**Kick-off: standard-size high-voltage digital servo**

Builders of large radio-controlled models and small robots now run their receivers straight from two-cell lithium packs. They need a strong standard-size servo for that supply: a closed actuator that turns a splined output to the angle commanded by a pulse.

**Performance**
- At 8.4 V: 2.26 N m (23 kg cm) at stall for up to 3 s, and 60° in 0.16 s. It must also work, more weakly, from 6.0 V.
- For long periods, hold or repeatedly lift 3 kg on a 25 mm horn (about 0.75 N m) in a 25 °C room. Overworked or hotter, it may weaken but not burn out.
- 60° each way for 500 µs off neutral, 90° at most. It must survive running past that at its own stall torque.
- Free play at the horn: 1.5° at most.

**Fits**
- Horns: 25-tooth spline, 5.9 mm across, 4 mm deep, with an M3 screw.
- Frame: cut-out of 41 x 20.7 mm. Four screws in 4.2 mm rubber grommets, 9.2 mm apart across and 47.7 to 49.5 mm along.
- Output axis 10.1 mm from the cut-out's centre, toward the end where the lead leaves.
- Room: 30 mm below the mounting face, 20 mm above it to the end of the spline.
- Receiver: JR-pattern plug on at least 230 mm of lead. The socket bears 3 A lasting and 5 A for seconds. Leads get tugged; the joints inside mustn't feel it.

**Other limits**
- Mass 65 g at most.
- Dry use; no water rating.
- Owners should be able to renew worn gears with a screwdriver and no press.
- 50,000 a year, at a works cost of 9 US dollars at most.

The control program is written by another group. Processes and suppliers are open.

# The design

Heights are above the base. x runs along the case from its centre, with the output and the lead at the negative end.

**1. Motor and ratio: 2.26 N m in 0.16 s**

The case is about 18 mm wide inside, so the largest motor is a 17 x 20 mm can. An iron-core brushed motor gives 14 mN m at 4 A and runs free at 21,100 rpm. A coreless one would start faster, but the 9-dollar aim decides for iron.

- Speed: through 265:1, 21,100 rpm becomes 80 rpm, or 60° in 0.13 s running free. That leaves 0.03 s for starting.
- Torque: 3.25 A x 3.5 mN m/A x 265 x 0.75 efficiency = 2.26 N m.
- At 4 A the output would reach 2.8 N m and overload the gears, so the board measures the current and the controller holds it to 3.25 A.

**2. Four stages on three axes**

Three equal stages would need 6.4:1 each. An 11-tooth last pinion of module 0.5 would then drive 71 teeth, a 36 mm wheel. Four stages keep every wheel under 17.5 mm:

| Mesh | Teeth | Module | Face, mm |
|---|---|---|---|
| Motor to first | 11:51 | 0.3 | 0.8 |
| First to second | 11:51 | 0.3 | 1.3 |
| Second to third | 9:37 | 0.4 | 3.1 |
| Third to output | 11:33 | 0.5 | 3.8 |

An extra axis for the first gear would lie 9.3 mm beyond the motor's, and put its wheel out through the end wall. So the first and third gears share one pin at x = 1. The second turns above the motor at x = 10.3, as a cup over a hood that covers the motor pinion.

**3. Teeth that carry the stall**

The last mesh carries 2.26 N m / 8.33 mm / cos 21.4° = 292 N. Its flanks see an estimated 2,160 MPa, so the output gear and the three pinions after the motor's are case-hardened 16MnCr5.

The three wheels are hard-anodised 7075, which hobs fast and needs no hardening. Steel wheels would add about 5 g and a metal middle case about 6 g; both together would pass 65 g. The price is the third wheel: at an estimated 1,340 MPa on its flanks, repeated stalls mark it. It is the piece that wears. How many stalls it bears has still to be worked out; if too few, this wheel must be steel, which alone keeps within 65 g.

**4. A 2 mm pin under two gears**

The pin spans 9.9 mm between its bushes. With the tooth forces taken as points, it bends by 154 N x 5.0 mm / 0.77 mm³ = 1,000 MPa, so it is hardened 100Cr6. It has no step to weaken it. Brass bushes spread its load on the plastic: 230 N / (5 x 2.1 mm) = 22 MPa at the worse end.

The 9-tooth second pinion is solid, with journals of its own. A 2 mm bore would leave 0.5 mm under its teeth.

**5. Holding the output upright**

A lower bearing under the gear would add 2.5 mm of height and leave only 0.6 mm of the 20 mm allowed. Instead, the gear is recessed over a 6 x 12 x 3 mm bearing on a hollow post. A 6 x 10 x 2.5 mm bearing sits in the top cover.

- At stall the teeth put 292 x 7.05 / 7.95 = 259 N on the lower bearing, of a static rating of 295 N.
- The post bends by 259 N x 1.5 mm / 19 mm³ = 20 MPa at its shoulder. Braces tie its foot to three walls.
- Each bearing is pressed on or into its moulding by one ring, and the gear slips into both. No press force crosses the balls, and the gear lifts off by hand.

**6. Running past 90°**

A steel lug on the output gear meets two posts in the top cover at 92° each way. At a mean lever of 6.1 mm the stall torque is 370 N, on 1.84 x 2.6 mm of contact: 77 MPa. The posts are therefore solid and buttressed to the wall.

**7. Case and heat**

Three PA6-GF30 mouldings make the case. An aluminium middle would run cooler, but costs machining. Lasting duty needs 0.85 A, or 2 W in the hot winding. At an estimated 43 K/W to the air that gives 111 °C, and the winding bears 130 °C. Plastic will do, and the cost aim decides for it. A thermistor beside the motor lets the controller cut the current when it gets hotter.

The mounting ears belong to the top cover, which parts at their underside. The hood is open toward the first gear, and the core forms that window through the deck, so the mould needs no slide.

**8. Sensing, board and lead**

A 5 kilohm potentiometer sits under the output. Its slit shaft rises through the post and springs into a slot in the gear. Its 220° of travel covers the 184° between stops.

The 0.8 mm board lies under the motor and is soldered straight to its tabs. Three 55 mm wires to the potentiometer let the board wait beside the open case. The lead leaves through a rubber strain relief, squeezed in the lower seam.

**Making, at 50,000 a year**

- Case parts: injection moulded, with half a degree of draft on the deep walls.
- Strain relief: moulded rubber, with a side core for the lead.
- Wheels: turned, broached, hobbed, anodised. Each is pressed on its pinion's turned-down teeth, which drive it.
- Pinions: turned, hobbed, case-hardened, ground. The motor pinion is brass, and stays soft.
- Output gear: cold-headed, turned, hobbed and milled. A pot broach cuts the spline and runs out in a groove.
- Pin: cut from wire, hardened, ground. Bushes: turned and knurled.
- Label and foam pad: die-cut.
- Bought: motor, potentiometer, bearings, screws, lead with plug.

**Assembly**

1. Press the pinions into their wheels and on the motor, the bushes into deck and cover, and the upper bearing into the cover.
2. On the bench, solder the board to motor, sensor wires and lead.
3. From below: screw in the potentiometer at mid-travel, insert motor and board, seat the strain relief, fit the bottom cover with its pad.
4. From above: screw down the motor, slide the first gear in sideways, drop in the pin, press on the lower bearing.
5. Add the second, output and third gears, with grease.
6. Close the top cover, stick on the label, drive four 30 mm screws from below, and test.

For service, the four screws free the top cover. The second, third and output gears then lift off.

**Check against the brief**

- Stall torque: to be tested; 2.26 N m calculated at 75% efficiency. The 3 s put about 22 W x 3 s = 66 J into the winding; how hot that makes it isn't worked out yet. At stall on a 25 mm horn, the 90 N link force can add about 50 N to the lower bearing, which makes 309 N against 295. Shorter horns are worse, and repeated stalls may roughen it. So this is open: the lower bearing must give way to one of higher static rating, and 3.1 mm of height is left for it.
- 60° in 0.16 s from rest: to be tested.
- 6.0 V: to be tested; about 1.9 N m expected.
- Lasting 0.75 N m: to be tested; the thermal figure is an estimate.
- No burn-out: to be tested with the control program.
- Travel: met mechanically, with stops at 92°. Survival of repeated hits is to be tested, but not with this lower bearing: at a stop, 370 x 3.45 / 7.95 = 161 N from the post joins the teeth's 259 N at an angle, about 350 N against 295. Its successor must bear that, and the upper bearing's 220 N must be checked against its rating.
- Free play: to be tested; about 1° expected.
- Horn: met; 25 teeth, 5.9 mm across, 4.0 mm exposed, M3.
- Frame: met; the case is 40.7 x 20.4 mm at its largest, and oblong holes take the screw range. The strain relief stands 4.3 mm out, so the case goes in tilted, lead end first, and the rubber bends at the edge.
- Output axis: met, 10.1 mm.
- Room: met; 26.3 mm below, 16.9 mm above.
- Plug and lead: met, 265 mm. Current: to be tested with the control program; 3.25 A for 3 s and 0.85 A lasting expected.
- Tugged lead: to be tested.
- Mass: met, 55.6 g.
- Dry use: met; there are no seals.
- Gear change by screwdriver: met for four gears, missed for the motor pinion. The middle case's side wall is 0.3 mm lower where the first gear passes, and the top cover fills the dip. A level wall would leave only 0.1 mm to slide that gear out under the lower bearing; the dip leaves 0.4 mm, so the bearing stays on, and the gear slides out once its pin is drawn. The motor pinion is pressed on its shaft. The motor is therefore sold as a spare with its pinion on and its board, lead and potentiometer wired, though that costs the owner far more than a pinion. Whether the buyer will take this spare for a gear change has yet to be asked.
- Cost: not costed. Quotes for all pieces, and the assembly time, must be summed against 9 dollars before release. The iron-core motor, plastic case, slide-free hood and unhardened wheels serve it.

design.py (build123d, millimetres) builds the pieces and their assembly, and ends with product, the parts list, where each made piece names the folder of its shop programs. Its other words: bodies: what moves as one, the first standing still; joins: how the copies of a body hold; joints: a tree, each at 0 in the pose drawn; stops: copies that meet at the end of a range; couples: gears, screws, belts and cables; cables: drawn only; order: each copy with the way it comes from, and how far; show: about six seconds of the product at work; yearly: how many are made in a year; spec: the ratings, loads, sizes and flows of such a product; drives: what moves each axis; tools: tool points with their payload. Part 1 of 2:

FILE: design.py
"""Standard-size high-voltage digital servo: 23 kg cm, 0.16 s for 60 degrees at 8.4 V, four spur stages, 265:1 in all."""
import math
from typing import NamedTuple

from build123d import *


STANDING = (Align.CENTER, Align.CENTER, Align.MIN)
HANGING = (Align.CENTER, Align.CENTER, Align.MAX)
SIDES = (1, -1)

# Axes: all upright, in the long centre plane
OUTPUT_X = -10.1
MIDDLE_X = OUTPUT_X + 11.1  # under the small bump of the cover
MOTOR_X = MIDDLE_X + 9.3  # at the centre of the cover's arc
TRAVEL = 92  # each way to the stops; the controller turns 60 for 500 us off neutral, and 90 at most

# Case
LENGTH, WIDTH, HEIGHT = 40.5, 20.2, 38
CORNER_R = 0.4
CASE_FLARE = 0.2  # by its draft the middle case is this much larger at its foot, and smaller at its top
LOWER_SEAM, UPPER_SEAM = 4.5, 26.3
DRAFT, STEP_DRAFT = 0.5, 1  # degrees, on deep walls and on low steps
WALL, ROOM_CORNER_R, INSIDE_R, LIP_HEIGHT, LIP_PLAY = 1.2, 0.6, 0.4, 1, 0.05
SCREW_X, SCREW_Y = 17.8, 7.6
SCREW_D, SCREW_LENGTH, SCREW_HOLE, SCREW_PILOT = 2, 30, 2.2, 1.7
SCREW_HEAD_D, SCREW_HEAD_HEIGHT, SCREW_POINT, SCREW_BOSS_R = 3.5, 1.2, 0.4, 1.9
CORNERS = [(i * SCREW_X, j * SCREW_Y) for i in SIDES for j in SIDES]
LEAD_IN = 0.3

# Top cover
SHOULDER, SHOULDER_CHAMFER, SOFT_EDGE_R = 35.5, 0.25, 0.15
EAR_SPAN, EAR_THICKNESS, EAR_CORNER_R = 56, 2.6, 2
MOUNT_PITCH, MOUNT_HOLE, MOUNT_SLOT = (48.6, 9.2), (5.1, 4.2), 2.5  # standard-size servo mount, for rubber grommets; the oblong holes take 47.7 to 49.5
RIB_LENGTH, RIB_HEIGHT, RIB_WIDTH = 6.6, 1.8, 0.9
PAD_TOP, PAD_WIDTH, PAD_END, PAD_BLEND = 37.7, 17.6, 14.7, 2
DRUM_D, DRUM_EDGE_R = 19.8, 0.3
BOSS_STEPS = ((13, 38.9), (11.3, 39.2))  # diameter and top of each
BOSS_TOP = BOSS_STEPS[-1][1]
FRAME_START, BUMP_R, BUMP_BLEND, RECESS_R = 1.6, 2.3, 0.4, 0.6
ARC_R, ARC_TOP = 6.4, 37.2
LABEL_X, LABEL_Z, LABEL_SIZE, LABEL_R, LABEL_THICKNESS, LABEL_GAP = 7.8, 37.8, (10.8, 16.2), 1.3, 0.1, 0.25
ROOF, GEAR_ROOM_WIDTH, SHAFT_HOLE = PAD_TOP - WALL, 15.9, 6.3
POST_INNER_R, POST_TOE, POST_HEEL = 5.2, 2.6, 6.6  # the two stops widen from toe to heel at the wall

# Bottom cover
FLOOR, SEAT_THICKNESS = 1.1, 0.8
BASE_EDGE_R, HEAD_SEAT, HEAD_RECESS_D, HEAD_RECESS_SLOPE = 0.8, 1.25, 4.6, 20

# Middle case
DECK_UNDER, DECK_TOP, POCKET_FLOOR = 22.6, 24.1, 0.8
HOOD_R, HOOD_BORE, HOOD_CEILING = 3.8, 4.8, 27.8
POST_FOOT_D, POST_BORE = 7.2, 3.4
BRACE_PITCH, BRACE_WIDTH, BRACE_TOP = 3.6, 1.2, 27
POCKET_WALL_BOTTOM, POCKET_WALL_END, POCKET_PLAY = 10, 5.3, 0.15
MOTOR_SCREW_SEAT, MOTOR_SCREW_RECESS_D = DECK_UNDER + 1, 4.4
LEDGE_X, LEDGE_Y, LEDGE_WIDTH = -13.4, 7.5, 1.4
LIP_WIDTH = 1
SIDE_LIPS = ((-15.4, -7.4), (13, 15.4))  # from and to along x: the first gear slides in between them
END_LIPS = ((-1, -5.2, 5.2), (1, 2.8, 5.2), (1, -5.2, -2.8))  # which end, from and to along y


class Gear(NamedTuple):
    module: float
    teeth: int
    shift: float
    tip_d: float
    backlash: float  # comes off the tooth's thickness

    @property
    def root_d(self):
        return self.module * (self.teeth - 2.5 + 2 * self.shift)


class Compound_gear(NamedTuple):
    """A wheel that is pressed on the turned-down teeth of its pinion."""
    wheel: Gear
    face: float
    pinion: Gear
    shank_d: float
    pilot_d: float


class Bush(NamedTuple):
    """A knurled brass bush, and the boss that it is pressed into."""
    d: float
    length: float
    boss_d: float


# Gear train. The three wheels are hard-anodised aluminium; the pinions and the output gear are case-hardened steel.
# At stall the last mesh sees 2160 MPa on its flanks and 520 at the root, the third 1340 and 330: its wheel is what wears and is renewed.
PRESSURE_ANGLE = 20
PINION_PLAY, FINE_PLAY, THIRD_PLAY, OUTPUT_PLAY = 0.01, 0.04, 0.03, 0.02  # with the pins' play, one degree of backlash at the horn
FINE_PINION, FINE_WHEEL = Gear(0.3, 11, 0.45, 4.1, PINION_PLAY), Gear(0.3, 51, -0.45, 15.6, FINE_PLAY)  # the first two meshes
MOTOR_PINION = FINE_PINION
FIRST = Compound_gear(FINE_WHEEL, 0.8, FINE_PINION, 3.5, 3)
SECOND = Compound_gear(FINE_WHEEL, 1.3, Gear(0.4, 9, 0.5, 4.7, PINION_PLAY), 4, 3.3)
THIRD = Compound_gear(Gear(0.4, 37, -0.24, 15.4, THIRD_PLAY), 3.1, Gear(0.5, 11, 0.4, 6.8, PINION_PLAY), 5.9, 5)
OUTPUT_WHEEL, OUTPUT_FACE = Gear(0.5, 33, -0.2, 17.3, OUTPUT_PLAY), 3.8
END_FLOAT, GEAR_GAP = 0.15, 0.4  # each gear stands on its seat and can rise by END_FLOAT, which leaves 0.25 between any two that overlap
PROUD = 0.2  # of a pinion beyond its wheel: only the pinions' ends bear
SHANK_PRESS, EDGE, BORE_MOUTH = 0.04, 0.1, 0.15
CUP_D, CUP_BORE, CUP_ROOF = 10.4, 8.2, 1.5  # the second wheel's hub, over the hood
DISH_D = 8.6  # in the third wheel, round the boss of the upper bush
MOTOR_PINION_LENGTH, MOTOR_SHAFT_PRESS = 2, 0.01  # the shaft's knurl is drawn plain

# Pin, journals and bushes
BUSH_BORE, GEAR_BORE = 2, 2.01
PIN_D, PIN_CHAMFER, PIN_FLOAT = 1.99, 0.2, 0.1  # a plain pin, snug in its bushes
STUB_D, STUB_ROOT_R = 1.98, 0.1  # the second pinion has no room for a 2 mm bore, the finest that is reamed: it is cut on its shaft
LONG_BUSH, SHORT_BUSH = Bush(5, 2.2, 7.6), Bush(4, 1.3, 6.2)  # for the middle pin; for the second gear
BUSH_PRESS, BUSH_PROUD, BUSH_CHAMFER = 0.04, 0.1, 0.15

# Heights of the gear stack
FIRST_PINION_Z = DECK_UNDER + LONG_BUSH.length
FIRST_WHEEL_Z = FIRST_PINION_Z + PROUD
SECOND_WHEEL_Z = FIRST_WHEEL_Z + FIRST.face + GEAR_GAP
OUTPUT_Z = SECOND_WHEEL_Z + SECOND.face + GEAR_GAP  # here the third pinion stands on the first, too
THIRD_WHEEL_Z = OUTPUT_Z + OUTPUT_FACE + GEAR_GAP
UPPER_BEARING_Z = THIRD_WHEEL_Z + THIRD.face + GEAR_GAP
BUSHES_TOP = UPPER_BEARING_Z + SHORT_BUSH.length
THIRD_PINION_TOP = BUSHES_TOP - LONG_BUSH.length - END_FLOAT
THIRD_HUB = THIRD_PINION_TOP - PROUD - THIRD_WHEEL_Z
CUP_HEIGHT = THIRD_WHEEL_Z - GEAR_GAP - SECOND_WHEEL_Z
SECOND_PINION_Z = SECOND_WHEEL_Z + CUP_HEIGHT - CUP_ROOF - PROUD
STUB_LENGTH = SHORT_BUSH.length - PIN_FLOAT
MOTOR_PINION_Z = FIRST_WHEEL_Z - FIRST.face
LONG_PIN = BUSHES_TOP - DECK_UNDER - 2 * PIN_FLOAT
DIP_DEPTH, DIP_LENGTH = 0.3, FIRST.wheel.tip_d + 2 * LEAD_IN  # in the middle case's rim, where the first gear passes; the top cover fills it

# Output
SPLINE_TEETH, SPLINE_D, SPLINE_ROOT_D = 25, 5.9, 5.38  # 25T standard servo spline, with straight flanks
SPLINE_LAND, SPLINE_ROOT_LAND = 0.12, 0.04
SPLINE_NECK_D, SPLINE_NECK = 5.2, 0.8  # a groove inside the cover, which the teeth run out into
SPLINE_TOP, SPLINE_CHAMFER = 43.2, 0.5
HORN_THREAD, HORN_TAP_DRILL, HORN_MOUTH_D = 3, 2.5, 3.7  # M3 horn screw
HORN_THREAD_DEPTH, HORN_DRILL_DEPTH = 5, 6.5
STOP_WIDTH, STOP_R, STOP_HEIGHT, STOP_BLEND = 3, 7.2, 3, 2.5  # a lug on the wheel, which bears the stall torque


class Bearing(NamedTuple):
    d: float
    width: float
    inner_ring_d: float
    relief_d: float  # a shoulder outside this touches the outer ring only


# Output bearings. Each is pressed lightly into its moulding by the ring that fits there; the gear slips into both by hand.
BEARING_BORE = 6
UPPER_BEARING, LOWER_BEARING = Bearing(10, 2.5, 7.4, 8.8), Bearing(12, 3, 7.7, 10.4)
BEARING_PRESS, BEARING_SLIP = 0.02, 0.01  # on the post and in the cover; on the gear's journal (g6) and in its recess (G6)
RECESS_DEPTH, RING_RELIEF, HUB_D = 2.5, 0.2, 6.5
LOWER_BEARING_Z = OUTPUT_Z + RECESS_DEPTH - LOWER_BEARING.width
POST_TOP = OUTPUT_Z + RECESS_DEPTH - 0.1
SLIDE_IN_LIFT = (UPPER_SEAM - DIP_DEPTH - FIRST_PINION_Z + LOWER_BEARING_Z - FIRST_WHEEL_Z - FIRST.face) / 2  # the first gear passes midway between the rim's dip and the lower bearing
DRIVE_SLOT, DRIVE_SLOT_DEPTH, DRIVE_END_PLAY = (4, 1.96), 2.6, 0.6  # the potentiometer's slit flats spring into it, and no end face bears

# Motor
MOTOR_D, MOTOR_LENGTH, MOTOR_SHAFT_D = 17, 20, 2
MOTOR_BOSS_D, MOTOR_TAIL_D, MOTOR_BOSS_HEIGHT = 6, 5, 1
MOTOR_CAP_D, MOTOR_CAP_HEIGHT = 15.6, 0.4  # the plastic end cap keeps the steel rim off the board
MOTOR_SCREW_Y, MOTOR_SCREW_LENGTH, MOTOR_THREAD_DEPTH = 6, 3, 2.5
TAB_Y, TAB_SIZE = 6, (1.4, 0.3, 1.2)

# Potentiometer
POT_SIZE, POT_PLATE, POT_BUSH_D, POT_BUSH_HEIGHT, POT_SHAFT_D, POT_FLATS = (11, 9, 4), 1, 5.5, 0.7, 3, 2
POT_SLIT, POT_SLIT_DEPTH = 0.5, 4.5
POT_SCREW_Y, POT_SCREW_LENGTH = 6.6, 6
POT_BACK = DECK_UNDER - POT_SIZE[2] - POT_PLATE
POT_LUG_X, POT_LUG_PITCH, POT_LUG_LENGTH = -4, 2.5, 2

# Board and its pad
BOARD_THICKNESS, BOARD_WIDTH, BOARD_ENDS, BOARD_CORNER_R = 0.8, 17, (-17.7, 14.5), 0.5
TONGUE_WIDTH, TONGUE_ROOT = 8.6, -14.5  # between the screw bosses, for the lead
BOARD_TOP = DECK_UNDER - MOTOR_LENGTH
BOARD_Z = BOARD_TOP - BOARD_THICKNESS
TAIL_HOLE, TAB_HOLE, WIRE_HOLE = 5.4, 1.7, 0.8
LEAD_PAD_X, LEAD_PAD_PITCH = -15.8, 1.8
SENSOR_HOLES = [(-13.3 + 1.7 * k, -6.7) for k in range(3)]  # supply, wiper, ground
FOAM_X, FOAM_SIZE, FOAM_CORNER_R = -8, (12, 11, 1), 1

# Lead
WIRE_D, LEAD_Z = 1.2, 3.7
RELIEF_LENGTH, RELIEF_ROOT, RELIEF_TIP = 4.3, (6.6, 4), (5.6, 3.2)
RELIEF_NECK, RELIEF_FLANGE, RELIEF_FLANGE_THICKNESS, RELIEF_EDGE_R = (5.4, 3), (7, 4.2), 1, 0.6
RELIEF_NECK_LENGTH, RELIEF_SQUEEZE = WALL + 0.2, 0.4  # the case squeezes the neck's rubber by 22%, onto the lead
COIL_X, COIL_R, COIL_TURNS, TAIL_LENGTH = -72, 20, 1.5, 16  # 265 long in all
PLUG_SIZE, PLUG_PITCH, PLUG_KEY = (14, 7.9, 2.7), 2.54, 0.7  # JR servo plug
SENSOR_WIRE_D, SENSOR_LOOP_X, SENSOR_LOOP_R, SENSOR_LOOP_Z = 0.8, -7, 4, (8, 12)  # 55 long, so that they are soldered outside the case
SENSOR_LOOP_ANGLES = range(-45, 451, 45)


def level(z):
    """A sketch plane at height z that faces up."""
    return Plane.XY.offset(z)


def under(z):
    """A sketch plane at height z that faces down."""
    return Plane((0, 0, z), x_dir=(1, 0, 0), z_dir=(0, 0, -1))


def edges_at(builder, z):
    return builder.edges().filter_by_position(Axis.Z, z - 0.01, z + 0.01)


def polar(r, angle):
    return r * math.cos(angle), r * math.sin(angle)


def flank(gear, inner_d, outer_d):
    """Radius and half angle of a tooth from inner_d to outer_d; under the base circle it is radial."""
    alpha = math.radians(PRESSURE_ANGLE)
    base = gear.module * gear.teeth / 2 * math.cos(alpha)
    involute = lambda a: math.tan(a) - a
    at_base = (math.pi / 2 + 2 * gear.shift * math.tan(alpha) - gear.backlash / gear.module) / gear.teeth + involute(alpha)
    start = max(base, inner_d / 2)
    radii = [start + (outer_d / 2 - start) * f for f in (0, 0.25, 0.6, 1)]
    curve = [(r, at_base - involute(math.acos(base / r))) for r in radii]
    return [(inner_d / 2, at_base)] * (start > inner_d / 2) + curve


def toothed(gear, z, inner_d=None, outer_d=None):
    """The outline of a spur gear at height z, with a tooth on +x."""
    points = flank(gear, inner_d or gear.root_d, outer_d or gear.tip_d)
    (root_r, root_half), (tip_r, tip_half), pitch = points[0], points[-1], math.tau / gear.teeth
    with BuildSketch(level(z)) as outline:
        with BuildLine():
            for middle in (k * pitch for k in range(gear.teeth)):
                for side in SIDES:
                    spots = [polar(r, middle + side * half) for r, half in points]
                    Spline(*spots[-4:])
                    if len(spots) > 4:
                        Line(*spots[:2])
                ThreePointArc(*(polar(tip_r, middle + a) for a in (-tip_half, 0, tip_half)))
                ThreePointArc(*(polar(root_r, middle + a) for a in (root_half, pitch / 2, pitch - root_half)))
        make_face()
    return outline.sketch


def turned(profile):
    """The half section of a round piece, from its (radius, height) corners."""
    with BuildSketch(Plane.XZ) as section:
        with BuildLine():
            Polyline(*profile, close=True)
        make_face()
    return section.sketch


def corner_blocks(plane, radius, reach):
    """A boss round each case screw, run out to the walls by reach."""
    with BuildSketch(plane) as blocks:
        with Locations((SCREW_X - radius, SCREW_Y - radius)):
            RectangleRounded(WIDTH, WIDTH, radius, align=(Align.MIN, Align.MIN))
        mirror(about=Plane.XZ)
        mirror(about=Plane.YZ)
        Rectangle(2 * (SCREW_X + reach), 2 * (SCREW_Y + reach), mode=Mode.INTERSECT)
    return blocks.sketch


def bush_pocket(size, mouth):
    """The room for a bush. Its origin is in the mouth, which looks up (1) or down (-1)."""
    r, depth = (size.d - BUSH_PRESS) / 2, size.length - BUSH_PROUD
    with BuildPart() as pocket:
        revolve(turned([(0, 0), (r + 0.15, 0), (r, -mouth * LEAD_IN), (r, -mouth * depth), (0, -mouth * depth)]), Axis.Z)
    return pocket.part


def make_top_cover():
    ear_top = UPPER_SEAM + EAR_THICKNESS
    ceiling = SHOULDER - WALL
    seat_top = UPPER_BEARING_Z + UPPER_BEARING.width
    with BuildPart() as cover:
        # Mounting ears, flush with the sides, each with two oblong holes that open to its end
        with BuildSketch(level(UPPER_SEAM)):
            RectangleRounded(EAR_SPAN, WIDTH, EAR_CORNER_R)
        extrude(amount=EAR_THICKNESS, taper=DRAFT)
        fillet(edges_at(cover, ear_top), SOFT_EDGE_R)
        with BuildSketch(level(UPPER_SEAM)):
            with GridLocations(*MOUNT_PITCH, 2, 2):
                SlotOverall(*MOUNT_HOLE)
            with GridLocations(EAR_SPAN, MOUNT_PITCH[1], 2, 2):
                Rectangle(EAR_SPAN - MOUNT_PITCH[0], MOUNT_SLOT)
        extrude(amount=EAR_THICKNESS, mode=Mode.SUBTRACT)

        # A rib with a round crown on each ear
        with BuildSketch(Plane.YZ.offset(LENGTH / 2 - 0.2)):
            with Locations((0, ear_top + RIB_HEIGHT)):
                SlotOverall(RIB_HEIGHT + RIB_WIDTH / 2 + 0.1, RIB_WIDTH, rotation=90, align=(Align.MAX, Align.CENTER))
        rib = extrude(amount=math.hypot(RIB_LENGTH, RIB_HEIGHT) + 0.2, dir=Vector(RIB_LENGTH, 0, -RIB_HEIGHT).normalized(), mode=Mode.PRIVATE)
        add([rib, mirror(rib, Plane.YZ, mode=Mode.PRIVATE)])

        # Body
        with BuildSketch(level(UPPER_SEAM)):
            RectangleRounded(LENGTH, WIDTH, CORNER_R)
        extrude(amount=SHOULDER - UPPER_SEAM, taper=DRAFT)
        chamfer(cover.edges().group_by(Axis.Z)[-1], SHOULDER_CHAMFER)

        # Drum over the output gear, run out into the pad
        with BuildSketch(level(SHOULDER - WALL / 2)) as pad:
            with Locations((OUTPUT_X, 0)):
                Circle(DRUM_D / 2)
                Rectangle(PAD_END - OUTPUT_X, PAD_WIDTH, align=(Align.MIN, Align.CENTER))
            fillet(pad.vertices().filter_by_position(Axis.X, OUTPUT_X + 1, 0), PAD_BLEND)
        extrude(amount=PAD_TOP - SHOULDER + WALL / 2)
        fillet(cover.edges().group_by(Axis.Z)[-1], DRUM_EDGE_R)
        with BuildPart(mode=Mode.PRIVATE) as arc:
            with Locations((MOTOR_X, 0, SHOULDER)):
                Cylinder(ARC_R, ARC_TOP - SHOULDER, align=STANDING)
            fillet(edges_at(arc, ARC_TOP), SOFT_EDGE_R)
        add(arc.part)

        # Label frame, with the bump over the middle pin
        with BuildSketch(level(HEIGHT)) as frame:
            with Locations((FRAME_START, 0)):
                Rectangle(PAD_END - FRAME_START, PAD_WIDTH, align=(Align.MIN, Align.CENTER))
            with Locations((MIDDLE_X, 0)):
                Circle(BUMP_R)
            fillet(frame.vertices().filter_by_position(Axis.X, MIDDLE_X, FRAME_START + 0.1).filter_by_position(Axis.Y, -BUMP_R, BUMP_R), BUMP_BLEND)
        extrude(amount=SHOULDER - HEIGHT)
        fillet(edges_at(cover, HEIGHT), SOFT_EDGE_R)
        with BuildSketch(level(LABEL_Z)):
            with Locations((LABEL_X, 0)):
                RectangleRounded(*(v + 2 * LABEL_GAP for v in LABEL_SIZE), RECESS_R)
        extrude(amount=HEIGHT - LABEL_Z, mode=Mode.SUBTRACT)

        # Stepped boss round the output
        for diameter, top in BOSS_STEPS:
            with BuildSketch(level(PAD_TOP)):
                with Locations((OUTPUT_X, 0)):
                    Circle(diameter / 2)
            extrude(amount=top - PAD_TOP, taper=STEP_DRAFT)
            fillet(cover.edges().group_by(Axis.Z)[-1], SOFT_EDGE_R)

        # Gear room
        outside = cover.part
        with BuildSketch(level(UPPER_SEAM)):
            RectangleRounded(LENGTH - 2 * WALL, WIDTH - 2 * WALL, ROOM_CORNER_R)
        extrude(amount=ceiling - UPPER_SEAM, taper=DRAFT, mode=Mode.SUBTRACT)
        fillet(edges_at(cover, ceiling), INSIDE_R)
        with BuildSketch(level(ceiling - INSIDE_R)):
            with Locations((OUTPUT_X, 0)):
                Circle(DRUM_D / 2 - WALL)
            with Locations(((OUTPUT_X + PAD_END - WALL) / 2, 0)):
                RectangleRounded(PAD_END - WALL - OUTPUT_X, GEAR_ROOM_WIDTH, ROOM_CORNER_R)
        extrude(amount=ROOF - ceiling + INSIDE_R, mode=Mode.SUBTRACT)
        fillet(edges_at(cover, ROOF), INSIDE_R)
        with Locations((MOTOR_X, 0, ceiling)):
            Cylinder(ARC_R - WALL, ARC_TOP - SHOULDER, align=STANDING, mode=Mode.SUBTRACT)

        # Screw bosses
        extrude(corner_blocks(under(ceiling), SCREW_BOSS_R + 0.05, SCREW_BOSS_R), amount=ceiling - UPPER_SEAM, taper=DRAFT)
        with Locations(*((x, y, UPPER_SEAM) for x, y in CORNERS)):
            Cylinder(SCREW_PILOT / 2, ceiling - UPPER_SEAM - 0.3, align=STANDING, mode=Mode.SUBTRACT)
            Cone(SCREW_PILOT / 2 + 0.2, SCREW_PILOT / 2, LEAD_IN, align=STANDING, mode=Mode.SUBTRACT)

        # Buttressed posts that the output gear's lug meets, solid to bear the stall torque
        with BuildSketch(under(ROOF)) as posts:
            face, wall_r = 0.02 - STOP_WIDTH / 2, (WIDTH - WALL) / 2
            with Locations(Location((OUTPUT_X, 0, 0), (0, 0, 180 - TRAVEL))):
                Polygon((POST_INNER_R, face), (POST_INNER_R, face - POST_TOE), (GEAR_ROOM_WIDTH / 2 + LEAD_IN, face - POST_HEEL),
                        (wall_r, face - POST_HEEL), (wall_r, face), align=None)
            mirror(about=Plane.XZ)
        add(outside & extrude(posts.sketch, amount=ROOF - (OUTPUT_Z + OUTPUT_FACE + GEAR_GAP), taper=DRAFT, mode=Mode.PRIVATE))

        # A rib that ties the three seats together against the teeth's push
        with Locations((OUTPUT_X, 0, ROOF)):
            Box(MOTOR_X - OUTPUT_X, WALL, ROOF - UPPER_BEARING_Z - 2 * BUSH_PROUD, align=(Align.MIN, Align.CENTER, Align.MAX))

        # Seat of the upper bearing, relieved over its inner ring
        with Locations((OUTPUT_X, 0, UPPER_BEARING_Z)):
            Cylinder(UPPER_BEARING.d / 2 + WALL, ROOF - UPPER_BEARING_Z, align=STANDING)
            Cylinder((UPPER_BEARING.d - BEARING_PRESS) / 2, UPPER_BEARING.width, align=STANDING, mode=Mode.SUBTRACT)
            Cone(UPPER_BEARING.d / 2 + 0.15, UPPER_BEARING.d / 2 - 0.15, 2 * LEAD_IN, align=STANDING, mode=Mode.SUBTRACT)
        with Locations((OUTPUT_X, 0, seat_top)):
            Cylinder(UPPER_BEARING.relief_d / 2, RING_RELIEF, align=STANDING, mode=Mode.SUBTRACT)
            Cylinder(SHAFT_HOLE / 2, BOSS_TOP - seat_top, align=STANDING, mode=Mode.SUBTRACT)

        # Bosses of the two bushes; the middle one reaches down into the third wheel's dish
        for x, size in ((MIDDLE_X, LONG_BUSH), (MOTOR_X, SHORT_BUSH)):
            mouth = BUSHES_TOP - size.length + BUSH_PROUD
            with Locations((x, 0, mouth)):
                Cylinder(size.boss_d / 2, ROOF - mouth, align=STANDING)
                add(bush_pocket(size, -1), mode=Mode.SUBTRACT)

        # A tongue that fills the dip in the middle case's rim
        with Locations((MIDDLE_X, (WIDTH - CASE_FLARE) / 2, UPPER_SEAM)):
            Box(DIP_LENGTH - 4 * LIP_PLAY, WALL - CASE_FLARE / 2, DIP_DEPTH - LIP_PLAY, align=(Align.CENTER, Align.MAX, Align.MAX))
    return cover.part


def hood_window():
    """The opening of the hood toward the first gear, as it passes through the deck."""
    with BuildSketch(level(DECK_UNDER)) as window:
        with Locations((MOTOR_X, 0)):
            Circle(HOOD_R + 0.15)
        with Locations((MIDDLE_X + FIRST.wheel.tip_d / 2 + LEAD_IN, 0)):
            Rectangle(LENGTH, WIDTH, align=(Align.MIN, Align.CENTER), mode=Mode.SUBTRACT)
    return window.sketch


def lead_notch():
    """The hole for the strain relief's neck, which the lower seam divides."""
    with BuildSketch(Plane.YZ.offset(-LENGTH / 2 - 1)) as notch:
        with Locations((0, LEAD_Z)):
            RectangleRounded(RELIEF_NECK[0], RELIEF_NECK[1] - RELIEF_SQUEEZE, INSIDE_R)
    return notch.sketch


def make_middle_case():
    length, width = LENGTH + CASE_FLARE, WIDTH + CASE_FLARE
    lip_x, lip_y = LENGTH / 2 - WALL - LIP_PLAY, WIDTH / 2 - WALL - LIP_PLAY
    hood_top = HOOD_CEILING + WALL
    middle_mouth, hood_mouth = FIRST_PINION_Z - BUSH_PROUD, SECOND_PINION_Z - BUSH_PROUD
    pocket_r = MOTOR_D / 2 + POCKET_PLAY
    with BuildPart() as case:
        with BuildSketch(level(LOWER_SEAM)):
            RectangleRounded(length, width, CORNER_R + CASE_FLARE)
        extrude(amount=UPPER_SEAM - LOWER_SEAM, taper=DRAFT)

        # Room under the deck and tray above it
        with BuildSketch(level(LOWER_SEAM)):
            RectangleRounded(length - 2 * WALL, width - 2 * WALL, ROOM_CORNER_R)
        extrude(amount=DECK_UNDER - LOWER_SEAM, taper=DRAFT, mode=Mode.SUBTRACT)
        fillet(edges_at(case, DECK_UNDER), INSIDE_R)
        with BuildSketch(under(UPPER_SEAM)):
            RectangleRounded(2 * lip_x - CASE_FLARE, 2 * lip_y - CASE_FLARE, ROOM_CORNER_R)
        extrude(amount=UPPER_SEAM - DECK_TOP, taper=STEP_DRAFT, mode=Mode.SUBTRACT)
        fillet(edges_at(case, DECK_TOP), INSIDE_R)
        extrude(corner_blocks(level(DECK_TOP), SCREW_BOSS_R + 0.6, SCREW_BOSS_R), amount=UPPER_SEAM - DECK_TOP)
        with Locations(*((x, y, DECK_UNDER - INSIDE_R) for x, y in CORNERS)):
            Cylinder(SCREW_HOLE / 2, UPPER_SEAM - DECK_UNDER + INSIDE_R, align=STANDING, mode=Mode.SUBTRACT)

        # Lips that locate the top cover
        with BuildSketch(level(DECK_TOP)):
            for start, end in SIDE_LIPS:
                with Locations(*(((start + end) / 2, side * (lip_y - LIP_WIDTH / 2)) for side in SIDES)):
                    Rectangle(end - start, LIP_WIDTH)
            for side, start, end in END_LIPS:
                with Locations((side * (lip_x - LIP_WIDTH / 2), (start + end) / 2)):
                    Rectangle(LIP_WIDTH, end - start)
        extrude(amount=UPPER_SEAM + LIP_HEIGHT - DECK_TOP)
        chamfer(case.edges().group_by(Axis.Z)[-1], 0.2)

        # Braces from the bearing's post to three walls
        with BuildSketch(level(DECK_TOP)):
            with Locations((OUTPUT_X, 0)):
                with GridLocations(BRACE_PITCH, 0, 2, 1):
                    Rectangle(BRACE_WIDTH, 2 * lip_y - LIP_WIDTH)
                with GridLocations(0, BRACE_PITCH, 1, 2):
                    Rectangle(OUTPUT_X + lip_x - LIP_WIDTH / 2, BRACE_WIDTH, align=(Align.MAX, Align.CENTER))
        extrude(amount=BRACE_TOP - DECK_TOP, taper=DRAFT)

        # Hollow post that carries the lower bearing, its foot flatted to pass the first gear
        with BuildSketch(level(DECK_TOP)):
            with Locations((OUTPUT_X, 0)):
                Circle(POST_FOOT_D / 2)
            with Locations((MIDDLE_X, 0)):
                Rectangle(FIRST.wheel.tip_d + 0.3, WIDTH, mode=Mode.SUBTRACT)
        extrude(amount=LOWER_BEARING_Z - DECK_TOP, taper=DRAFT)
        with Locations((OUTPUT_X, 0, LOWER_BEARING_Z)):
            Cylinder((BEARING_BORE + BEARING_PRESS) / 2, POST_TOP - LOWER_BEARING_Z, align=STANDING)
        chamfer(case.edges().group_by(Axis.Z)[-1], LEAD_IN)
        with Locations((OUTPUT_X, 0, DECK_UNDER)):
            Cone(POST_BORE / 2 + 0.1, POST_BORE / 2, POST_TOP - DECK_UNDER, align=STANDING, mode=Mode.SUBTRACT)
            Cylinder(POT_BUSH_D / 2 + LIP_PLAY, POT_BUSH_HEIGHT + 0.1, align=STANDING, mode=Mode.SUBTRACT)

        # The middle pin's bush goes right through the deck, and stands on a floor beside the motor
        with Locations((MIDDLE_X, 0, middle_mouth)):
            Cylinder(LONG_BUSH.boss_d / 2, middle_mouth - DECK_TOP, align=HANGING)
            add(bush_pocket(LONG_BUSH, 1), mode=Mode.SUBTRACT)
        with BuildSketch(under(DECK_UNDER)):
            with Locations((MIDDLE_X, 0)):
                Circle(LONG_BUSH.boss_d / 2)
            with Locations((MOTOR_X, 0)):
                Circle(pocket_r + WALL / 2, mode=Mode.SUBTRACT)
        extrude(amount=POCKET_FLOOR)

        # Hood over the motor pinion, with the second gear's lower bush in it
        for z, top, radius in ((DECK_TOP, hood_top, HOOD_R), (hood_top, hood_mouth, SHORT_BUSH.boss_d / 2)):
            with BuildSketch(level(z)):
                with Locations((MOTOR_X, 0)):
                    Circle(radius)
            extrude(amount=top - z, taper=STEP_DRAFT)
        with Locations((MOTOR_X, 0, hood_mouth)):
            add(bush_pocket(SHORT_BUSH, 1), mode=Mode.SUBTRACT)
        with Locations((MOTOR_X, 0, DECK_UNDER)):
            Cone(HOOD_BORE / 2, HOOD_BORE / 2 - 0.1, HOOD_CEILING - DECK_UNDER, align=STANDING, mode=Mode.SUBTRACT)
            Cylinder((MOTOR_BOSS_D + LIP_PLAY) / 2, MOTOR_BOSS_HEIGHT + 0.05, align=STANDING, mode=Mode.SUBTRACT)
            Cone(MOTOR_BOSS_D / 2 + LEAD_IN, MOTOR_BOSS_D / 2, LEAD_IN, align=STANDING, mode=Mode.SUBTRACT)
            with GridLocations(0, 2 * MOTOR_SCREW_Y, 1, 2):
                Cylinder(SCREW_HOLE / 2, DECK_TOP - DECK_UNDER, align=STANDING, mode=Mode.SUBTRACT)
        with Locations(*((MOTOR_X, side * MOTOR_SCREW_Y, MOTOR_SCREW_SEAT) for side in SIDES)):
            Cylinder(MOTOR_SCREW_RECESS_D / 2, DECK_TOP - MOTOR_SCREW_SEAT, align=STANDING, mode=Mode.SUBTRACT)
        extrude(hood_window(), amount=HOOD_CEILING - DECK_UNDER, taper=STEP_DRAFT, mode=Mode.SUBTRACT)

        # Curved wall of the motor's pocket
        with BuildSketch(under(DECK_UNDER)):
            with Locations((MOTOR_X - POCKET_WALL_END, 0)):
                Rectangle(WALL, WIDTH - WALL, align=(Align.MAX, Align.CENTER))
            with Locations((MOTOR_X, 0)):
                Circle(pocket_r + WALL)
                Circle(pocket_r, mode=Mode.SUBTRACT)
            with Locations((MOTOR_X - POCKET_WALL_END, 0)):
                Rectangle(LENGTH, WIDTH, align=(Align.MIN, Align.CENTER), mode=Mode.SUBTRACT)
        extrude(amount=DECK_UNDER - POCKET_WALL_BOTTOM, taper=DRAFT)

        # Bosses of the potentiometer's screws
        with BuildSketch(under(DECK_UNDER)):
            with Locations((OUTPUT_X, POT_SCREW_Y)):
                Circle(SCREW_BOSS_R)
                Rectangle(2 * SCREW_BOSS_R, (WIDTH - WALL) / 2 - POT_SCREW_Y, align=(Align.CENTER, Align.MIN))
            mirror(about=Plane.XZ)
        extrude(amount=POT_SIZE[2], taper=DRAFT)
        with Locations(*((OUTPUT_X, side * POT_SCREW_Y, POT_BACK + POT_PLATE) for side in SIDES)):
            Cylinder(SCREW_PILOT / 2, DECK_TOP - POT_BACK - POT_PLATE, align=STANDING, mode=Mode.SUBTRACT)
            Cone(SCREW_PILOT / 2 + 0.2, SCREW_PILOT / 2, LEAD_IN, align=STANDING, mode=Mode.SUBTRACT)

        # Two ribs that end as ledges on the board
        with BuildSketch(under(DECK_UNDER)):
            with Locations((LEDGE_X, LEDGE_Y)):
                Rectangle(LEDGE_WIDTH, (WIDTH - WALL) / 2 - LEDGE_Y, align=(Align.CENTER, Align.MIN))
            mirror(about=Plane.XZ)
        extrude(amount=DECK_UNDER - BOARD_TOP, taper=DRAFT)
        with Locations(*((LEDGE_X, side * (lip_y + WALL / 2 - 0.1), LOWER_SEAM) for side in SIDES)):
            Box(2 * LEDGE_WIDTH, WALL, LOWER_SEAM, align=HANGING, mode=Mode.SUBTRACT)

        extrude(lead_notch(), amount=2 * WALL, mode=Mode.SUBTRACT)
        # A dip in the rim of one side, through which the first gear passes under the lower bearing
        with Locations((MIDDLE_X, WIDTH / 2, UPPER_SEAM)):
            Box(DIP_LENGTH, 3 * WALL, DIP_DEPTH, align=HANGING, mode=Mode.SUBTRACT)
    return case.part


def make_bottom_cover():
    with BuildPart() as cover:
        with BuildSketch(under(LOWER_SEAM)):
            RectangleRounded(LENGTH, WIDTH, CORNER_R)
        extrude(amount=LOWER_SEAM, taper=STEP_DRAFT)
        for plane, size in ((Plane.XZ, LENGTH), (Plane.YZ, WIDTH)):
            with BuildSketch(plane) as rounding:
                Rectangle(size, 2 * LOWER_SEAM, align=(Align.CENTER, Align.MIN))
                fillet(rounding.vertices().group_by(Axis.Y)[0], BASE_EDGE_R)
            extrude(amount=LENGTH, both=True, mode=Mode.INTERSECT)

        # Room for the board
        with BuildSketch(under(LOWER_SEAM)):
            RectangleRounded(LENGTH - 2 * WALL, WIDTH - 2 * WALL, ROOM_CORNER_R)
        extrude(amount=LOWER_SEAM - FLOOR, taper=STEP_DRAFT, mode=Mode.SUBTRACT)
        fillet(edges_at(cover, FLOOR), INSIDE_R)

        # Screw bosses; their inner halves rise as lips into the middle case
        extrude(corner_blocks(level(FLOOR), HEAD_RECESS_D / 2 + SEAT_THICKNESS, SCREW_BOSS_R - 0.2), amount=HEAD_SEAT + SEAT_THICKNESS - FLOOR)
        extrude(corner_blocks(level(HEAD_SEAT + SEAT_THICKNESS), SCREW_BOSS_R + 0.1, SCREW_BOSS_R - 0.2), amount=LOWER_SEAM - HEAD_SEAT - SEAT_THICKNESS)
        with BuildSketch(level(LOWER_SEAM)):
            add(corner_blocks(Plane.XY, SCREW_BOSS_R + 0.1, SCREW_BOSS_R))
            add(corner_blocks(Plane.XY, SCREW_HOLE / 2, 2 * SCREW_BOSS_R), mode=Mode.SUBTRACT)
            Rectangle(LENGTH - 2 * WALL + 2 * LIP_PLAY, WIDTH - 2 * WALL + 2 * LIP_PLAY, mode=Mode.INTERSECT)
        extrude(amount=LIP_HEIGHT)
        chamfer(cover.edges().group_by(Axis.Z)[-1], 0.2)

        # Open corners for the screw heads, with sloping flanks
        flare = HEAD_SEAT * math.tan(math.radians(HEAD_RECESS_SLOPE))
        extrude(corner_blocks(level(0), HEAD_RECESS_D / 2 + flare, 2 * SCREW_BOSS_R), amount=HEAD_SEAT, taper=HEAD_RECESS_SLOPE, mode=Mode.SUBTRACT)
        with Locations(*CORNERS):
            Cylinder(SCREW_HOLE / 2, LOWER_SEAM, align=STANDING, mode=Mode.SUBTRACT)

        extrude(lead_notch(), amount=2 * WALL, mode=Mode.SUBTRACT)
    return cover.part


def make_label():
    with BuildPart() as label:
        with BuildSketch():
            RectangleRounded(*LABEL_SIZE, LABEL_R)
        extrude(amount=LABEL_THICKNESS)
    return label.part


def make_strain_relief():
    """Its origin is on the outside of the end wall; the neck lies in the wall, the flange behind it."""
    with BuildPart() as relief:
        for x, size in ((0, RELIEF_ROOT), (-RELIEF_LENGTH, RELIEF_TIP)):
            with BuildSketch(Plane.YZ.offset(x)):
                RectangleRounded(*size, RELIEF_EDGE_R)
        loft()
        for x, size, length in ((0, RELIEF_NECK, RELIEF_NECK_LENGTH), (RELIEF_NECK_LENGTH, RELIEF_FLANGE, RELIEF_FLANGE_THICKNESS)):
            with BuildSketch(Plane.YZ.offset(x)):
                RectangleRounded(*size, RELIEF_EDGE_R)
            extrude(amount=length)
        with BuildSketch(Plane.YZ):
            SlotOverall(3 * WIRE_D, WIRE_D)
        extrude(amount=RELIEF_LENGTH, both=True, mode=Mode.SUBTRACT)
    return relief.part


JOURNAL_TOP = UPPER_BEARING_Z + UPPER_BEARING.width - OUTPUT_Z
SPLINE_START = JOURNAL_TOP + SPLINE_NECK


def output_outline():
    """The output gear's turned outside as (radius, height), from its underside to the spline's end."""
    wheel_r, journal_r, spline_r = OUTPUT_WHEEL.tip_d / 2, (BEARING_BORE - BEARING_SLIP) / 2, SPLINE_D / 2
    lug_top, shoulder, top = OUTPUT_FACE + STOP_HEIGHT, UPPER_BEARING_Z - END_FLOAT - OUTPUT_Z, SPLINE_TOP - OUTPUT_Z
    return [(wheel_r - EDGE, 0), (wheel_r, EDGE), (wheel_r, OUTPUT_FACE - EDGE), (wheel_r - EDGE, OUTPUT_FACE),
            (STOP_R, OUTPUT_FACE), (STOP_R, lug_top), (HUB_D / 2, lug_top), (HUB_D / 2, shoulder),
            (journal_r, shoulder), (journal_r, JOURNAL_TOP - PIN_CHAMFER), (journal_r - PIN_CHAMFER, JOURNAL_TOP),
            (SPLINE_NECK_D / 2, JOURNAL_TOP), (SPLINE_NECK_D / 2, SPLINE_START),
            (spline_r, SPLINE_START), (spline_r, top - SPLINE_CHAMFER), (spline_r - SPLINE_CHAMFER, top)]


def spline_outline():
    """The corners of the spline's V teeth, with a gap on +x."""
    pitch, root, land = math.tau / SPLINE_TEETH, SPLINE_ROOT_LAND / SPLINE_ROOT_D, SPLINE_LAND / SPLINE_D
    tooth = [(SPLINE_ROOT_D / 2, root), (SPLINE_D / 2, pitch / 2 - land), (SPLINE_D / 2, pitch / 2 + land), (SPLINE_ROOT_D / 2, pitch - root)]
    return [polar(r, k * pitch + angle) for k in range(SPLINE_TEETH) for r, angle in tooth]


def make_output_gear():
    top, recess_r, relief_r = SPLINE_TOP - OUTPUT_Z, (LOWER_BEARING.d + BEARING_SLIP) / 2, LOWER_BEARING.relief_d / 2
    mouth = (HORN_MOUTH_D - HORN_THREAD) / 2
    with BuildPart() as gear:
        extrude(toothed(OUTPUT_WHEEL, 0, outer_d=OUTPUT_WHEEL.tip_d + 0.02), amount=OUTPUT_FACE)
        Cylinder(STOP_R + EDGE, top, align=STANDING)
        revolve(turned([(0, 0), *output_outline(), (0, top)]), Axis.Z, mode=Mode.INTERSECT)

        # Stop lug: what the mill leaves of a turned ring
        with BuildSketch(level(OUTPUT_FACE)) as cleared:
            Circle(STOP_R + 1)
            Circle(HUB_D / 2, mode=Mode.SUBTRACT)
            Rectangle(2 * STOP_R, STOP_WIDTH, align=(Align.MAX, Align.CENTER), mode=Mode.SUBTRACT)
            fillet(cleared.vertices().filter_by_position(Axis.X, -HUB_D / 2, -1), STOP_BLEND)
        extrude(amount=STOP_HEIGHT, mode=Mode.SUBTRACT)

        # Spline
        with BuildSketch(level(SPLINE_START)):
            Circle(SPLINE_D)
            Polygon(*spline_outline(), align=None, mode=Mode.SUBTRACT)
        extrude(amount=top - SPLINE_START, mode=Mode.SUBTRACT)

        # Tapped hole for the horn's screw
        drill_r, drill_end = HORN_TAP_DRILL / 2, top - HORN_DRILL_DEPTH
        revolve(turned([(0, top), (HORN_MOUTH_D / 2, top), (HORN_THREAD / 2, top - mouth), (HORN_THREAD / 2, top - HORN_THREAD_DEPTH),
                        (drill_r, top - HORN_THREAD_DEPTH), (drill_r, drill_end), (0, drill_end - 0.3 * HORN_TAP_DRILL)]), Axis.Z, mode=Mode.SUBTRACT)

        # Seat of the lower bearing, and drive slot with its lead-in
        floor = RECESS_DEPTH + RING_RELIEF
        revolve(turned([(0, 0), (recess_r + LEAD_IN, 0), (recess_r, LEAD_IN), (recess_r, RECESS_DEPTH), (relief_r, RECESS_DEPTH),
                        (relief_r, floor), (0, floor)]), Axis.Z, mode=Mode.SUBTRACT)
        with BuildSketch(level(floor)):
            SlotOverall(*DRIVE_SLOT)
        extrude(amount=DRIVE_SLOT_DEPTH, mode=Mode.SUBTRACT)
        chamfer(edges_at(gear, floor).filter_by(lambda edge: (edge @ 0).length < math.hypot(floor, HUB_D / 2)), LEAD_IN)
    return gear.part


def wheel(stage, height, cup=False, dish=0):
    """An aluminium wheel whose broached hole takes the pinion's stub teeth."""
    with BuildPart() as part:
        extrude(toothed(stage.wheel, 0), amount=stage.face)
        if cup:
            Cylinder(CUP_D / 2, height, align=STANDING)
            chamfer(part.edges().group_by(Axis.Z)[-1], LEAD_IN)
            Cylinder(CUP_BORE / 2, height - CUP_ROOF, align=STANDING, mode=Mode.SUBTRACT)
        if dish:
            Cylinder(DISH_D / 2, dish, align=STANDING, mode=Mode.SUBTRACT)
        extrude(toothed(stage.pinion._replace(backlash=0), 0, stage.pilot_d, stage.shank_d - SHANK_PRESS), amount=height, mode=Mode.SUBTRACT)
    return part.part


def pinion_outline(stage, length, shank):
    """A pinion's turned outside as (radius, height), from the shank's end."""
    tip_r, shank_r = stage.pinion.tip_d / 2, stage.shank_d / 2
    return [(shank_r - 0.15, 0), (shank_r, 0.15), (shank_r, shank), (tip_r, shank), (tip_r, length - EDGE), (tip_r - EDGE, length)]


def pinion(stage, length, shank):
    """A steel pinion, toothed from end to end and turned down where it enters its wheel; its bore has a lead-in at both ends."""
    r = GEAR_BORE / 2
    with BuildPart() as part:
        extrude(toothed(stage.pinion, 0, outer_d=stage.pinion.tip_d + 0.02), amount=length)
        revolve(turned([(r, BORE_MOUTH), (r + BORE_MOUTH, 0), *pinion_outline(stage, length, shank), (r + BORE_MOUTH, length), (r, length - BORE_MOUTH)]),
                Axis.Z, mode=Mode.INTERSECT)
    return part.part


FIRST_PINION = (FIRST, OUTPUT_Z - FIRST_PINION_Z, FIRST.face + PROUD)
SECOND_PINION = (SECOND, BUSHES_TOP - SHORT_BUSH.length - END_FLOAT - SECOND_PINION_Z, CUP_ROOF + PROUD)
THIRD_PINION = (THIRD, THIRD_PINION_TOP - OUTPUT_Z, THIRD_HUB + PROUD)
DISH_DEPTH = THIRD.face - THIRD_HUB


def make_first_wheel():
    return wheel(FIRST, FIRST.face)


def make_second_wheel():
    return wheel(SECOND, CUP_HEIGHT, cup=True)


def make_third_wheel():
    """Its dish is at the bottom; it is fitted upside down."""
    return wheel(THIRD, THIRD.face, dish=DISH_DEPTH)


def make_first_pinion():
    return pinion(*FIRST_PINION)


def make_second_pinion():
    """Solid, with a journal at each end."""
    stage, length, shank = SECOND_PINION
    with BuildPart() as part:
        extrude(toothed(stage.pinion, 0, outer_d=stage.pinion.tip_d + 0.02), amount=length)
        revolve(turned([(0, 0), *pinion_outline(stage, length, shank), (0, length)]), Axis.Z, mode=Mode.INTERSECT)
        with Locations((0, 0, -STUB_LENGTH)):
            Cylinder(STUB_D / 2, length + 2 * STUB_LENGTH, align=STANDING)
        ends = part.edges().filter_by(GeomType.CIRCLE).filter_by(lambda edge: abs(edge.radius - STUB_D / 2) < 0.01).sort_by(Axis.Z)
        fillet(ends[1:3], STUB_ROOT_R)
        chamfer(edges_at(part, -STUB_LENGTH) + edges_at(part, length + STUB_LENGTH), BUSH_CHAMFER)
    return part.part


def make_third_pinion():
    return pinion(*THIRD_PINION)


def make_motor_pinion():
    """Its top is chamfered for the first wheel, which is lowered into mesh."""
    tip_r, bore_r = MOTOR_PINION.tip_d / 2, MOTOR_SHAFT_D / 2
    with BuildPart() as part:
        extrude(toothed(MOTOR_PINION, 0, outer_d=MOTOR_PINION.tip_d + 0.02), amount=MOTOR_PINION_LENGTH)
        revolve(turned([(bore_r, BORE_MOUTH), (bore_r + BORE_MOUTH, 0), (tip_r, 0), (tip_r, MOTOR_PINION_LENGTH - PIN_CHAMFER),
                        (tip_r - PIN_CHAMFER, MOTOR_PINION_LENGTH), (bore_r, MOTOR_PINION_LENGTH)]), Axis.Z, mode=Mode.INTERSECT)
    return part.part


def make_long_pin():
    with BuildPart() as pin:
        Cylinder(PIN_D / 2, LONG_PIN, align=STANDING)
        chamfer(pin.edges().filter_by(GeomType.CIRCLE), PIN_CHAMFER)
    return pin.part


def bush(size):
    """Its mouth is at the top."""
    # The outside is knurled, and drawn plain
    with BuildPart() as part:
        Cylinder(size.d / 2, size.length, align=STANDING)
        chamfer(part.edges().filter_by(GeomType.CIRCLE), BUSH_CHAMFER)
        Cylinder(BUSH_BORE / 2, size.length, align=STANDING, mode=Mode.SUBTRACT)
        chamfer(part.edges().group_by(Axis.Z)[-1].sort_by(SortBy.RADIUS)[0], BUSH_CHAMFER)
    return part.part


def make_pin_bush():
    return bush(LONG_BUSH)


def make_short_bush():
    return bush(SHORT_BUSH)


def make_control_board():
    start, end = BOARD_ENDS
    with BuildPart() as board:
        with BuildSketch() as outline:
            with Locations((end, 0)):
                Rectangle(end - TONGUE_ROOT, BOARD_WIDTH, align=(Align.MAX, Align.CENTER))
                Rectangle(end - start, TONGUE_WIDTH, align=(Align.MAX, Align.CENTER))
            fillet(outline.vertices(), BOARD_CORNER_R)
            with Locations((MOTOR_X, 0)):
                Circle(TAIL_HOLE / 2, mode=Mode.SUBTRACT)
                with GridLocations(0, 2 * TAB_Y, 1, 2):
                    Circle(TAB_HOLE / 2, mode=Mode.SUBTRACT)
            with Locations(*SENSOR_HOLES):
                Circle(WIRE_HOLE / 2, mode=Mode.SUBTRACT)
        extrude(amount=BOARD_THICKNESS)
    return board.part


def make_board_pad():
    """At its free thickness; the board squeezes it by a third."""
    with BuildPart() as pad:
        with BuildSketch():
            RectangleRounded(*FOAM_SIZE[:2], FOAM_CORNER_R)
        extrude(amount=FOAM_SIZE[2])
    return pad.part


# Bought parts

ROTOR_D, ROTOR_SPAN = 11.5, (-14, -4)  # inside the motor, from its front face


def make_motor_can():
    with BuildPart() as can:
        Cylinder(MOTOR_D / 2, MOTOR_LENGTH - MOTOR_CAP_HEIGHT, align=HANGING)
        fillet(can.edges().group_by(Axis.Z)[-1], 0.6)
        Cylinder(MOTOR_CAP_D / 2, MOTOR_LENGTH, align=HANGING)
        Cylinder(MOTOR_BOSS_D / 2, MOTOR_BOSS_HEIGHT, align=STANDING)
        with Locations((0, 0, -MOTOR_LENGTH)):
            Cylinder(MOTOR_TAIL_D / 2, MOTOR_BOSS_HEIGHT, align=HANGING)
            with GridLocations(0, 2 * TAB_Y, 1, 2):
                Box(*TAB_SIZE, align=HANGING)
        with GridLocations(0, 2 * MOTOR_SCREW_Y, 1, 2):
            Cylinder(SCREW_D / 2, MOTOR_THREAD_DEPTH, align=HANGING, mode=Mode.SUBTRACT)
        with Locations((0, 0, MOTOR_BOSS_HEIGHT)):
            Cylinder(MOTOR_SHAFT_D / 2 + 0.025, MOTOR_LENGTH + MOTOR_BOSS_HEIGHT + 0.1, align=HANGING, mode=Mode.SUBTRACT)
        with Locations((0, 0, sum(ROTOR_SPAN) / 2)):
            Cylinder(ROTOR_D / 2 + 0.3, ROTOR_SPAN[1] - ROTOR_SPAN[0] + 0.2, mode=Mode.SUBTRACT)
    return can.part

def make_motor_rotor():
    tip = MOTOR_PINION_Z + MOTOR_PINION_LENGTH - DECK_UNDER
    with BuildPart() as rotor:
        with Locations((0, 0, tip)):
            Cylinder((MOTOR_SHAFT_D + MOTOR_SHAFT_PRESS) / 2, tip + MOTOR_LENGTH, align=HANGING)
        chamfer(rotor.edges().group_by(Axis.Z)[-1], 0.2)
        with Locations((0, 0, sum(ROTOR_SPAN) / 2)):
            Cylinder(ROTOR_D / 2, ROTOR_SPAN[1] - ROTOR_SPAN[0])
    return rotor.part


WIPER_D, WIPER_THICKNESS = 7, 1  # inside the potentiometer


def make_potentiometer_body():
    length, width, height = POT_SIZE
    with BuildPart() as body:
        with BuildSketch():
            RectangleRounded(length, width, 1)
        extrude(amount=-height - POT_PLATE)
        with BuildSketch(level(-height)):
            SlotCenterToCenter(2 * POT_SCREW_Y, 2 * SCREW_BOSS_R, rotation=90)
            with GridLocations(0, 2 * POT_SCREW_Y, 1, 2):
                Circle(SCREW_HOLE / 2, mode=Mode.SUBTRACT)
        extrude(amount=-POT_PLATE)
        Cylinder(POT_BUSH_D / 2, POT_BUSH_HEIGHT, align=STANDING)
        with Locations((POT_LUG_X, 0, -height - POT_PLATE)):
            with GridLocations(0, POT_LUG_PITCH, 1, 3):
                Box(0.3, 1.2, POT_LUG_LENGTH, align=HANGING)
        with Locations((0, 0, -height / 2)):
            Cylinder(POT_SHAFT_D / 2 + 0.03, height, align=STANDING, mode=Mode.SUBTRACT)
            Cylinder(WIPER_D / 2 + 0.1, WIPER_THICKNESS + 0.1, mode=Mode.SUBTRACT)
    return body.part


def make_potentiometer_shaft():
    flats = OUTPUT_Z + RECESS_DEPTH + RING_RELIEF - DRIVE_END_PLAY - DECK_UNDER
    with BuildPart() as shaft:
        with Locations((0, 0, -POT_SIZE[2] / 2)):
            Cylinder(WIPER_D / 2, WIPER_THICKNESS)
            Cylinder(POT_SHAFT_D / 2, POT_SIZE[2] / 2 + flats, align=STANDING)
        with BuildSketch(level(flats)):
            Circle(POT_SHAFT_D / 2)
            Rectangle(POT_SHAFT_D, POT_FLATS, mode=Mode.INTERSECT)
        extrude(amount=DRIVE_SLOT_DEPTH)
        chamfer(shaft.edges().group_by(Axis.Z)[-1], LEAD_IN)
        with Locations((0, 0, flats + DRIVE_SLOT_DEPTH)):
            Box(2 * POT_SHAFT_D, POT_SLIT, POT_SLIT_DEPTH, align=HANGING, mode=Mode.SUBTRACT)
    return shaft.part


def ring(bore, diameter, width):
    # Balls and cage aren't drawn: the two rings fill their room
    with BuildPart() as part:
        Cylinder(diameter / 2, width, align=STANDING)
        Cylinder(bore / 2, width, align=STANDING, mode=Mode.SUBTRACT)
        chamfer(part.edges().filter_by(GeomType.CIRCLE), EDGE)
    return part.part


RING_GAP = 0.06


def make_bearing_inner_ring():
    return ring(BEARING_BORE, UPPER_BEARING.inner_ring_d, UPPER_BEARING.width)


def make_bearing_outer_ring():
    return ring(UPPER_BEARING.inner_ring_d + RING_GAP, UPPER_BEARING.d, UPPER_BEARING.width)


def make_lower_bearing_inner_ring():
    return ring(BEARING_BORE, LOWER_BEARING.inner_ring_d, LOWER_BEARING.width)


def make_lower_bearing_outer_ring():
    return ring(LOWER_BEARING.inner_ring_d + RING_GAP, LOWER_BEARING.d, LOWER_BEARING.width)


def screw(length, head_d, head_height, point):
    """A cross-recessed pan head screw of 2 mm."""
    with BuildPart() as part:
        Cylinder(head_d / 2, head_height, align=STANDING)
        fillet(part.edges().group_by(Axis.Z)[-1], head_height / 2)
        with Locations((0, 0, head_height)):
            for turn in (0, 90):
                Box(0.55 * head_d, 0.5, 0.7 * head_height, rotation=(0, 0, turn), align=HANGING, mode=Mode.SUBTRACT)
        Cylinder(SCREW_D / 2, length - point, align=HANGING)
        with Locations((0, 0, -length)):
            Cone(max(SCREW_D / 2 - point, 0.2), SCREW_D / 2, point, align=STANDING)
    return part.part


def make_case_screw():
    return screw(SCREW_LENGTH, SCREW_HEAD_D, SCREW_HEAD_HEIGHT, SCREW_POINT)


def make_motor_screw():
    return screw(MOTOR_SCREW_LENGTH, 4, 1.6, 0.24)


def make_potentiometer_screw():
    return screw(POT_SCREW_LENGTH, SCREW_HEAD_D, SCREW_HEAD_HEIGHT, SCREW_POINT)


def make_plug():
    """The wires enter at its origin; two bevelled edges key it in the receiver."""
    length, width, height = PLUG_SIZE
    with BuildPart() as plug:
        Box(length, width, height, align=(Align.MIN, Align.CENTER, Align.CENTER))
        chamfer(plug.edges().filter_by(Axis.X).group_by(Axis.Z)[-1], PLUG_KEY)
        with GridLocations(0, PLUG_PITCH, 1, 3):
            Box(6, 1.6, 1.6, mode=Mode.SUBTRACT)
            with Locations((length, 0, 0)):
                Box(12, 0.9, 0.9, mode=Mode.SUBTRACT)
            with Locations((0.6 * length, 0, -height / 2)):
                Box(3, 1.5, 0.6, mode=Mode.SUBTRACT)
    return plug.part


RELIEF_X = -(LENGTH + CASE_FLARE) / 2
PLUG_AT = (COIL_X + TAIL_LENGTH, -2 * COIL_R, PLUG_SIZE[2] / 2)


def lead_wire(k):
    """The way of wire k (-1 ground, 0 supply, 1 signal): from its pad, through the strain relief, round the coil, into the plug."""
    y, along = k * WIRE_D, [-1, 0, 0]
    inner_face = RELIEF_X + RELIEF_NECK_LENGTH + RELIEF_FLANGE_THICKNESS
    pad = (LEAD_PAD_X + 1.2, k * LEAD_PAD_PITCH, BOARD_TOP + WIRE_D / 2)
    way = [(pad, [(inner_face - pad[0]) / 2, y - pad[1], LEAD_Z - pad[2]]), ((inner_face, y, LEAD_Z), along), ((RELIEF_X - RELIEF_LENGTH, y, LEAD_Z), along)]
    eighths = round(8 * COIL_TURNS)
    for n in range(eighths + 1):
        a, r = n * math.tau / 8, COIL_R + y
        z = LEAD_Z + (PLUG_AT[2] - LEAD_Z) * n / eighths
        way.append(((COIL_X - r * math.sin(a), r * math.cos(a) - COIL_R, z), [-math.cos(a), -math.sin(a), 0]))
    way += [((PLUG_AT[0] + depth, PLUG_AT[1] - k * PLUG_PITCH, PLUG_AT[2]), [1, 0, 0]) for depth in (0, 2.9)]
    return [["case", list(point), direction] for point, direction in way]


def sensor_wire(k):
    """From hole k of the board, coiled in the room under the potentiometer, and up to its lug."""
    (low, high), first, last = SENSOR_LOOP_Z, SENSOR_LOOP_ANGLES[0], SENSOR_LOOP_ANGLES[-1]
    rise, start = (high - low) / math.radians(last - first), low + (1 - k) * (SENSOR_WIRE_D + 0.1)
    way = [([*SENSOR_HOLES[k], BOARD_TOP], [0, 0, 1])]
    for angle in SENSOR_LOOP_ANGLES:
        x, y = polar(SENSOR_LOOP_R, math.radians(angle))
        way.append(([SENSOR_LOOP_X + x, y, start + rise * math.radians(angle - first)], [-y, x, rise]))
    way.append(([OUTPUT_X + POT_LUG_X, (1 - k) * POT_LUG_PITCH, POT_BACK - POT_LUG_LENGTH], [-0.5, -0.3, 1]))
    return [["case", point, direction] for point, direction in way]


if __name__ == "__main__":
    FLIPPED = (180, 0, 0)
    pin_bush, short_bush = make_pin_bush(), make_short_bush()
    case_screw, motor_screw, pot_screw = make_case_screw(), make_motor_screw(), make_potentiometer_screw()
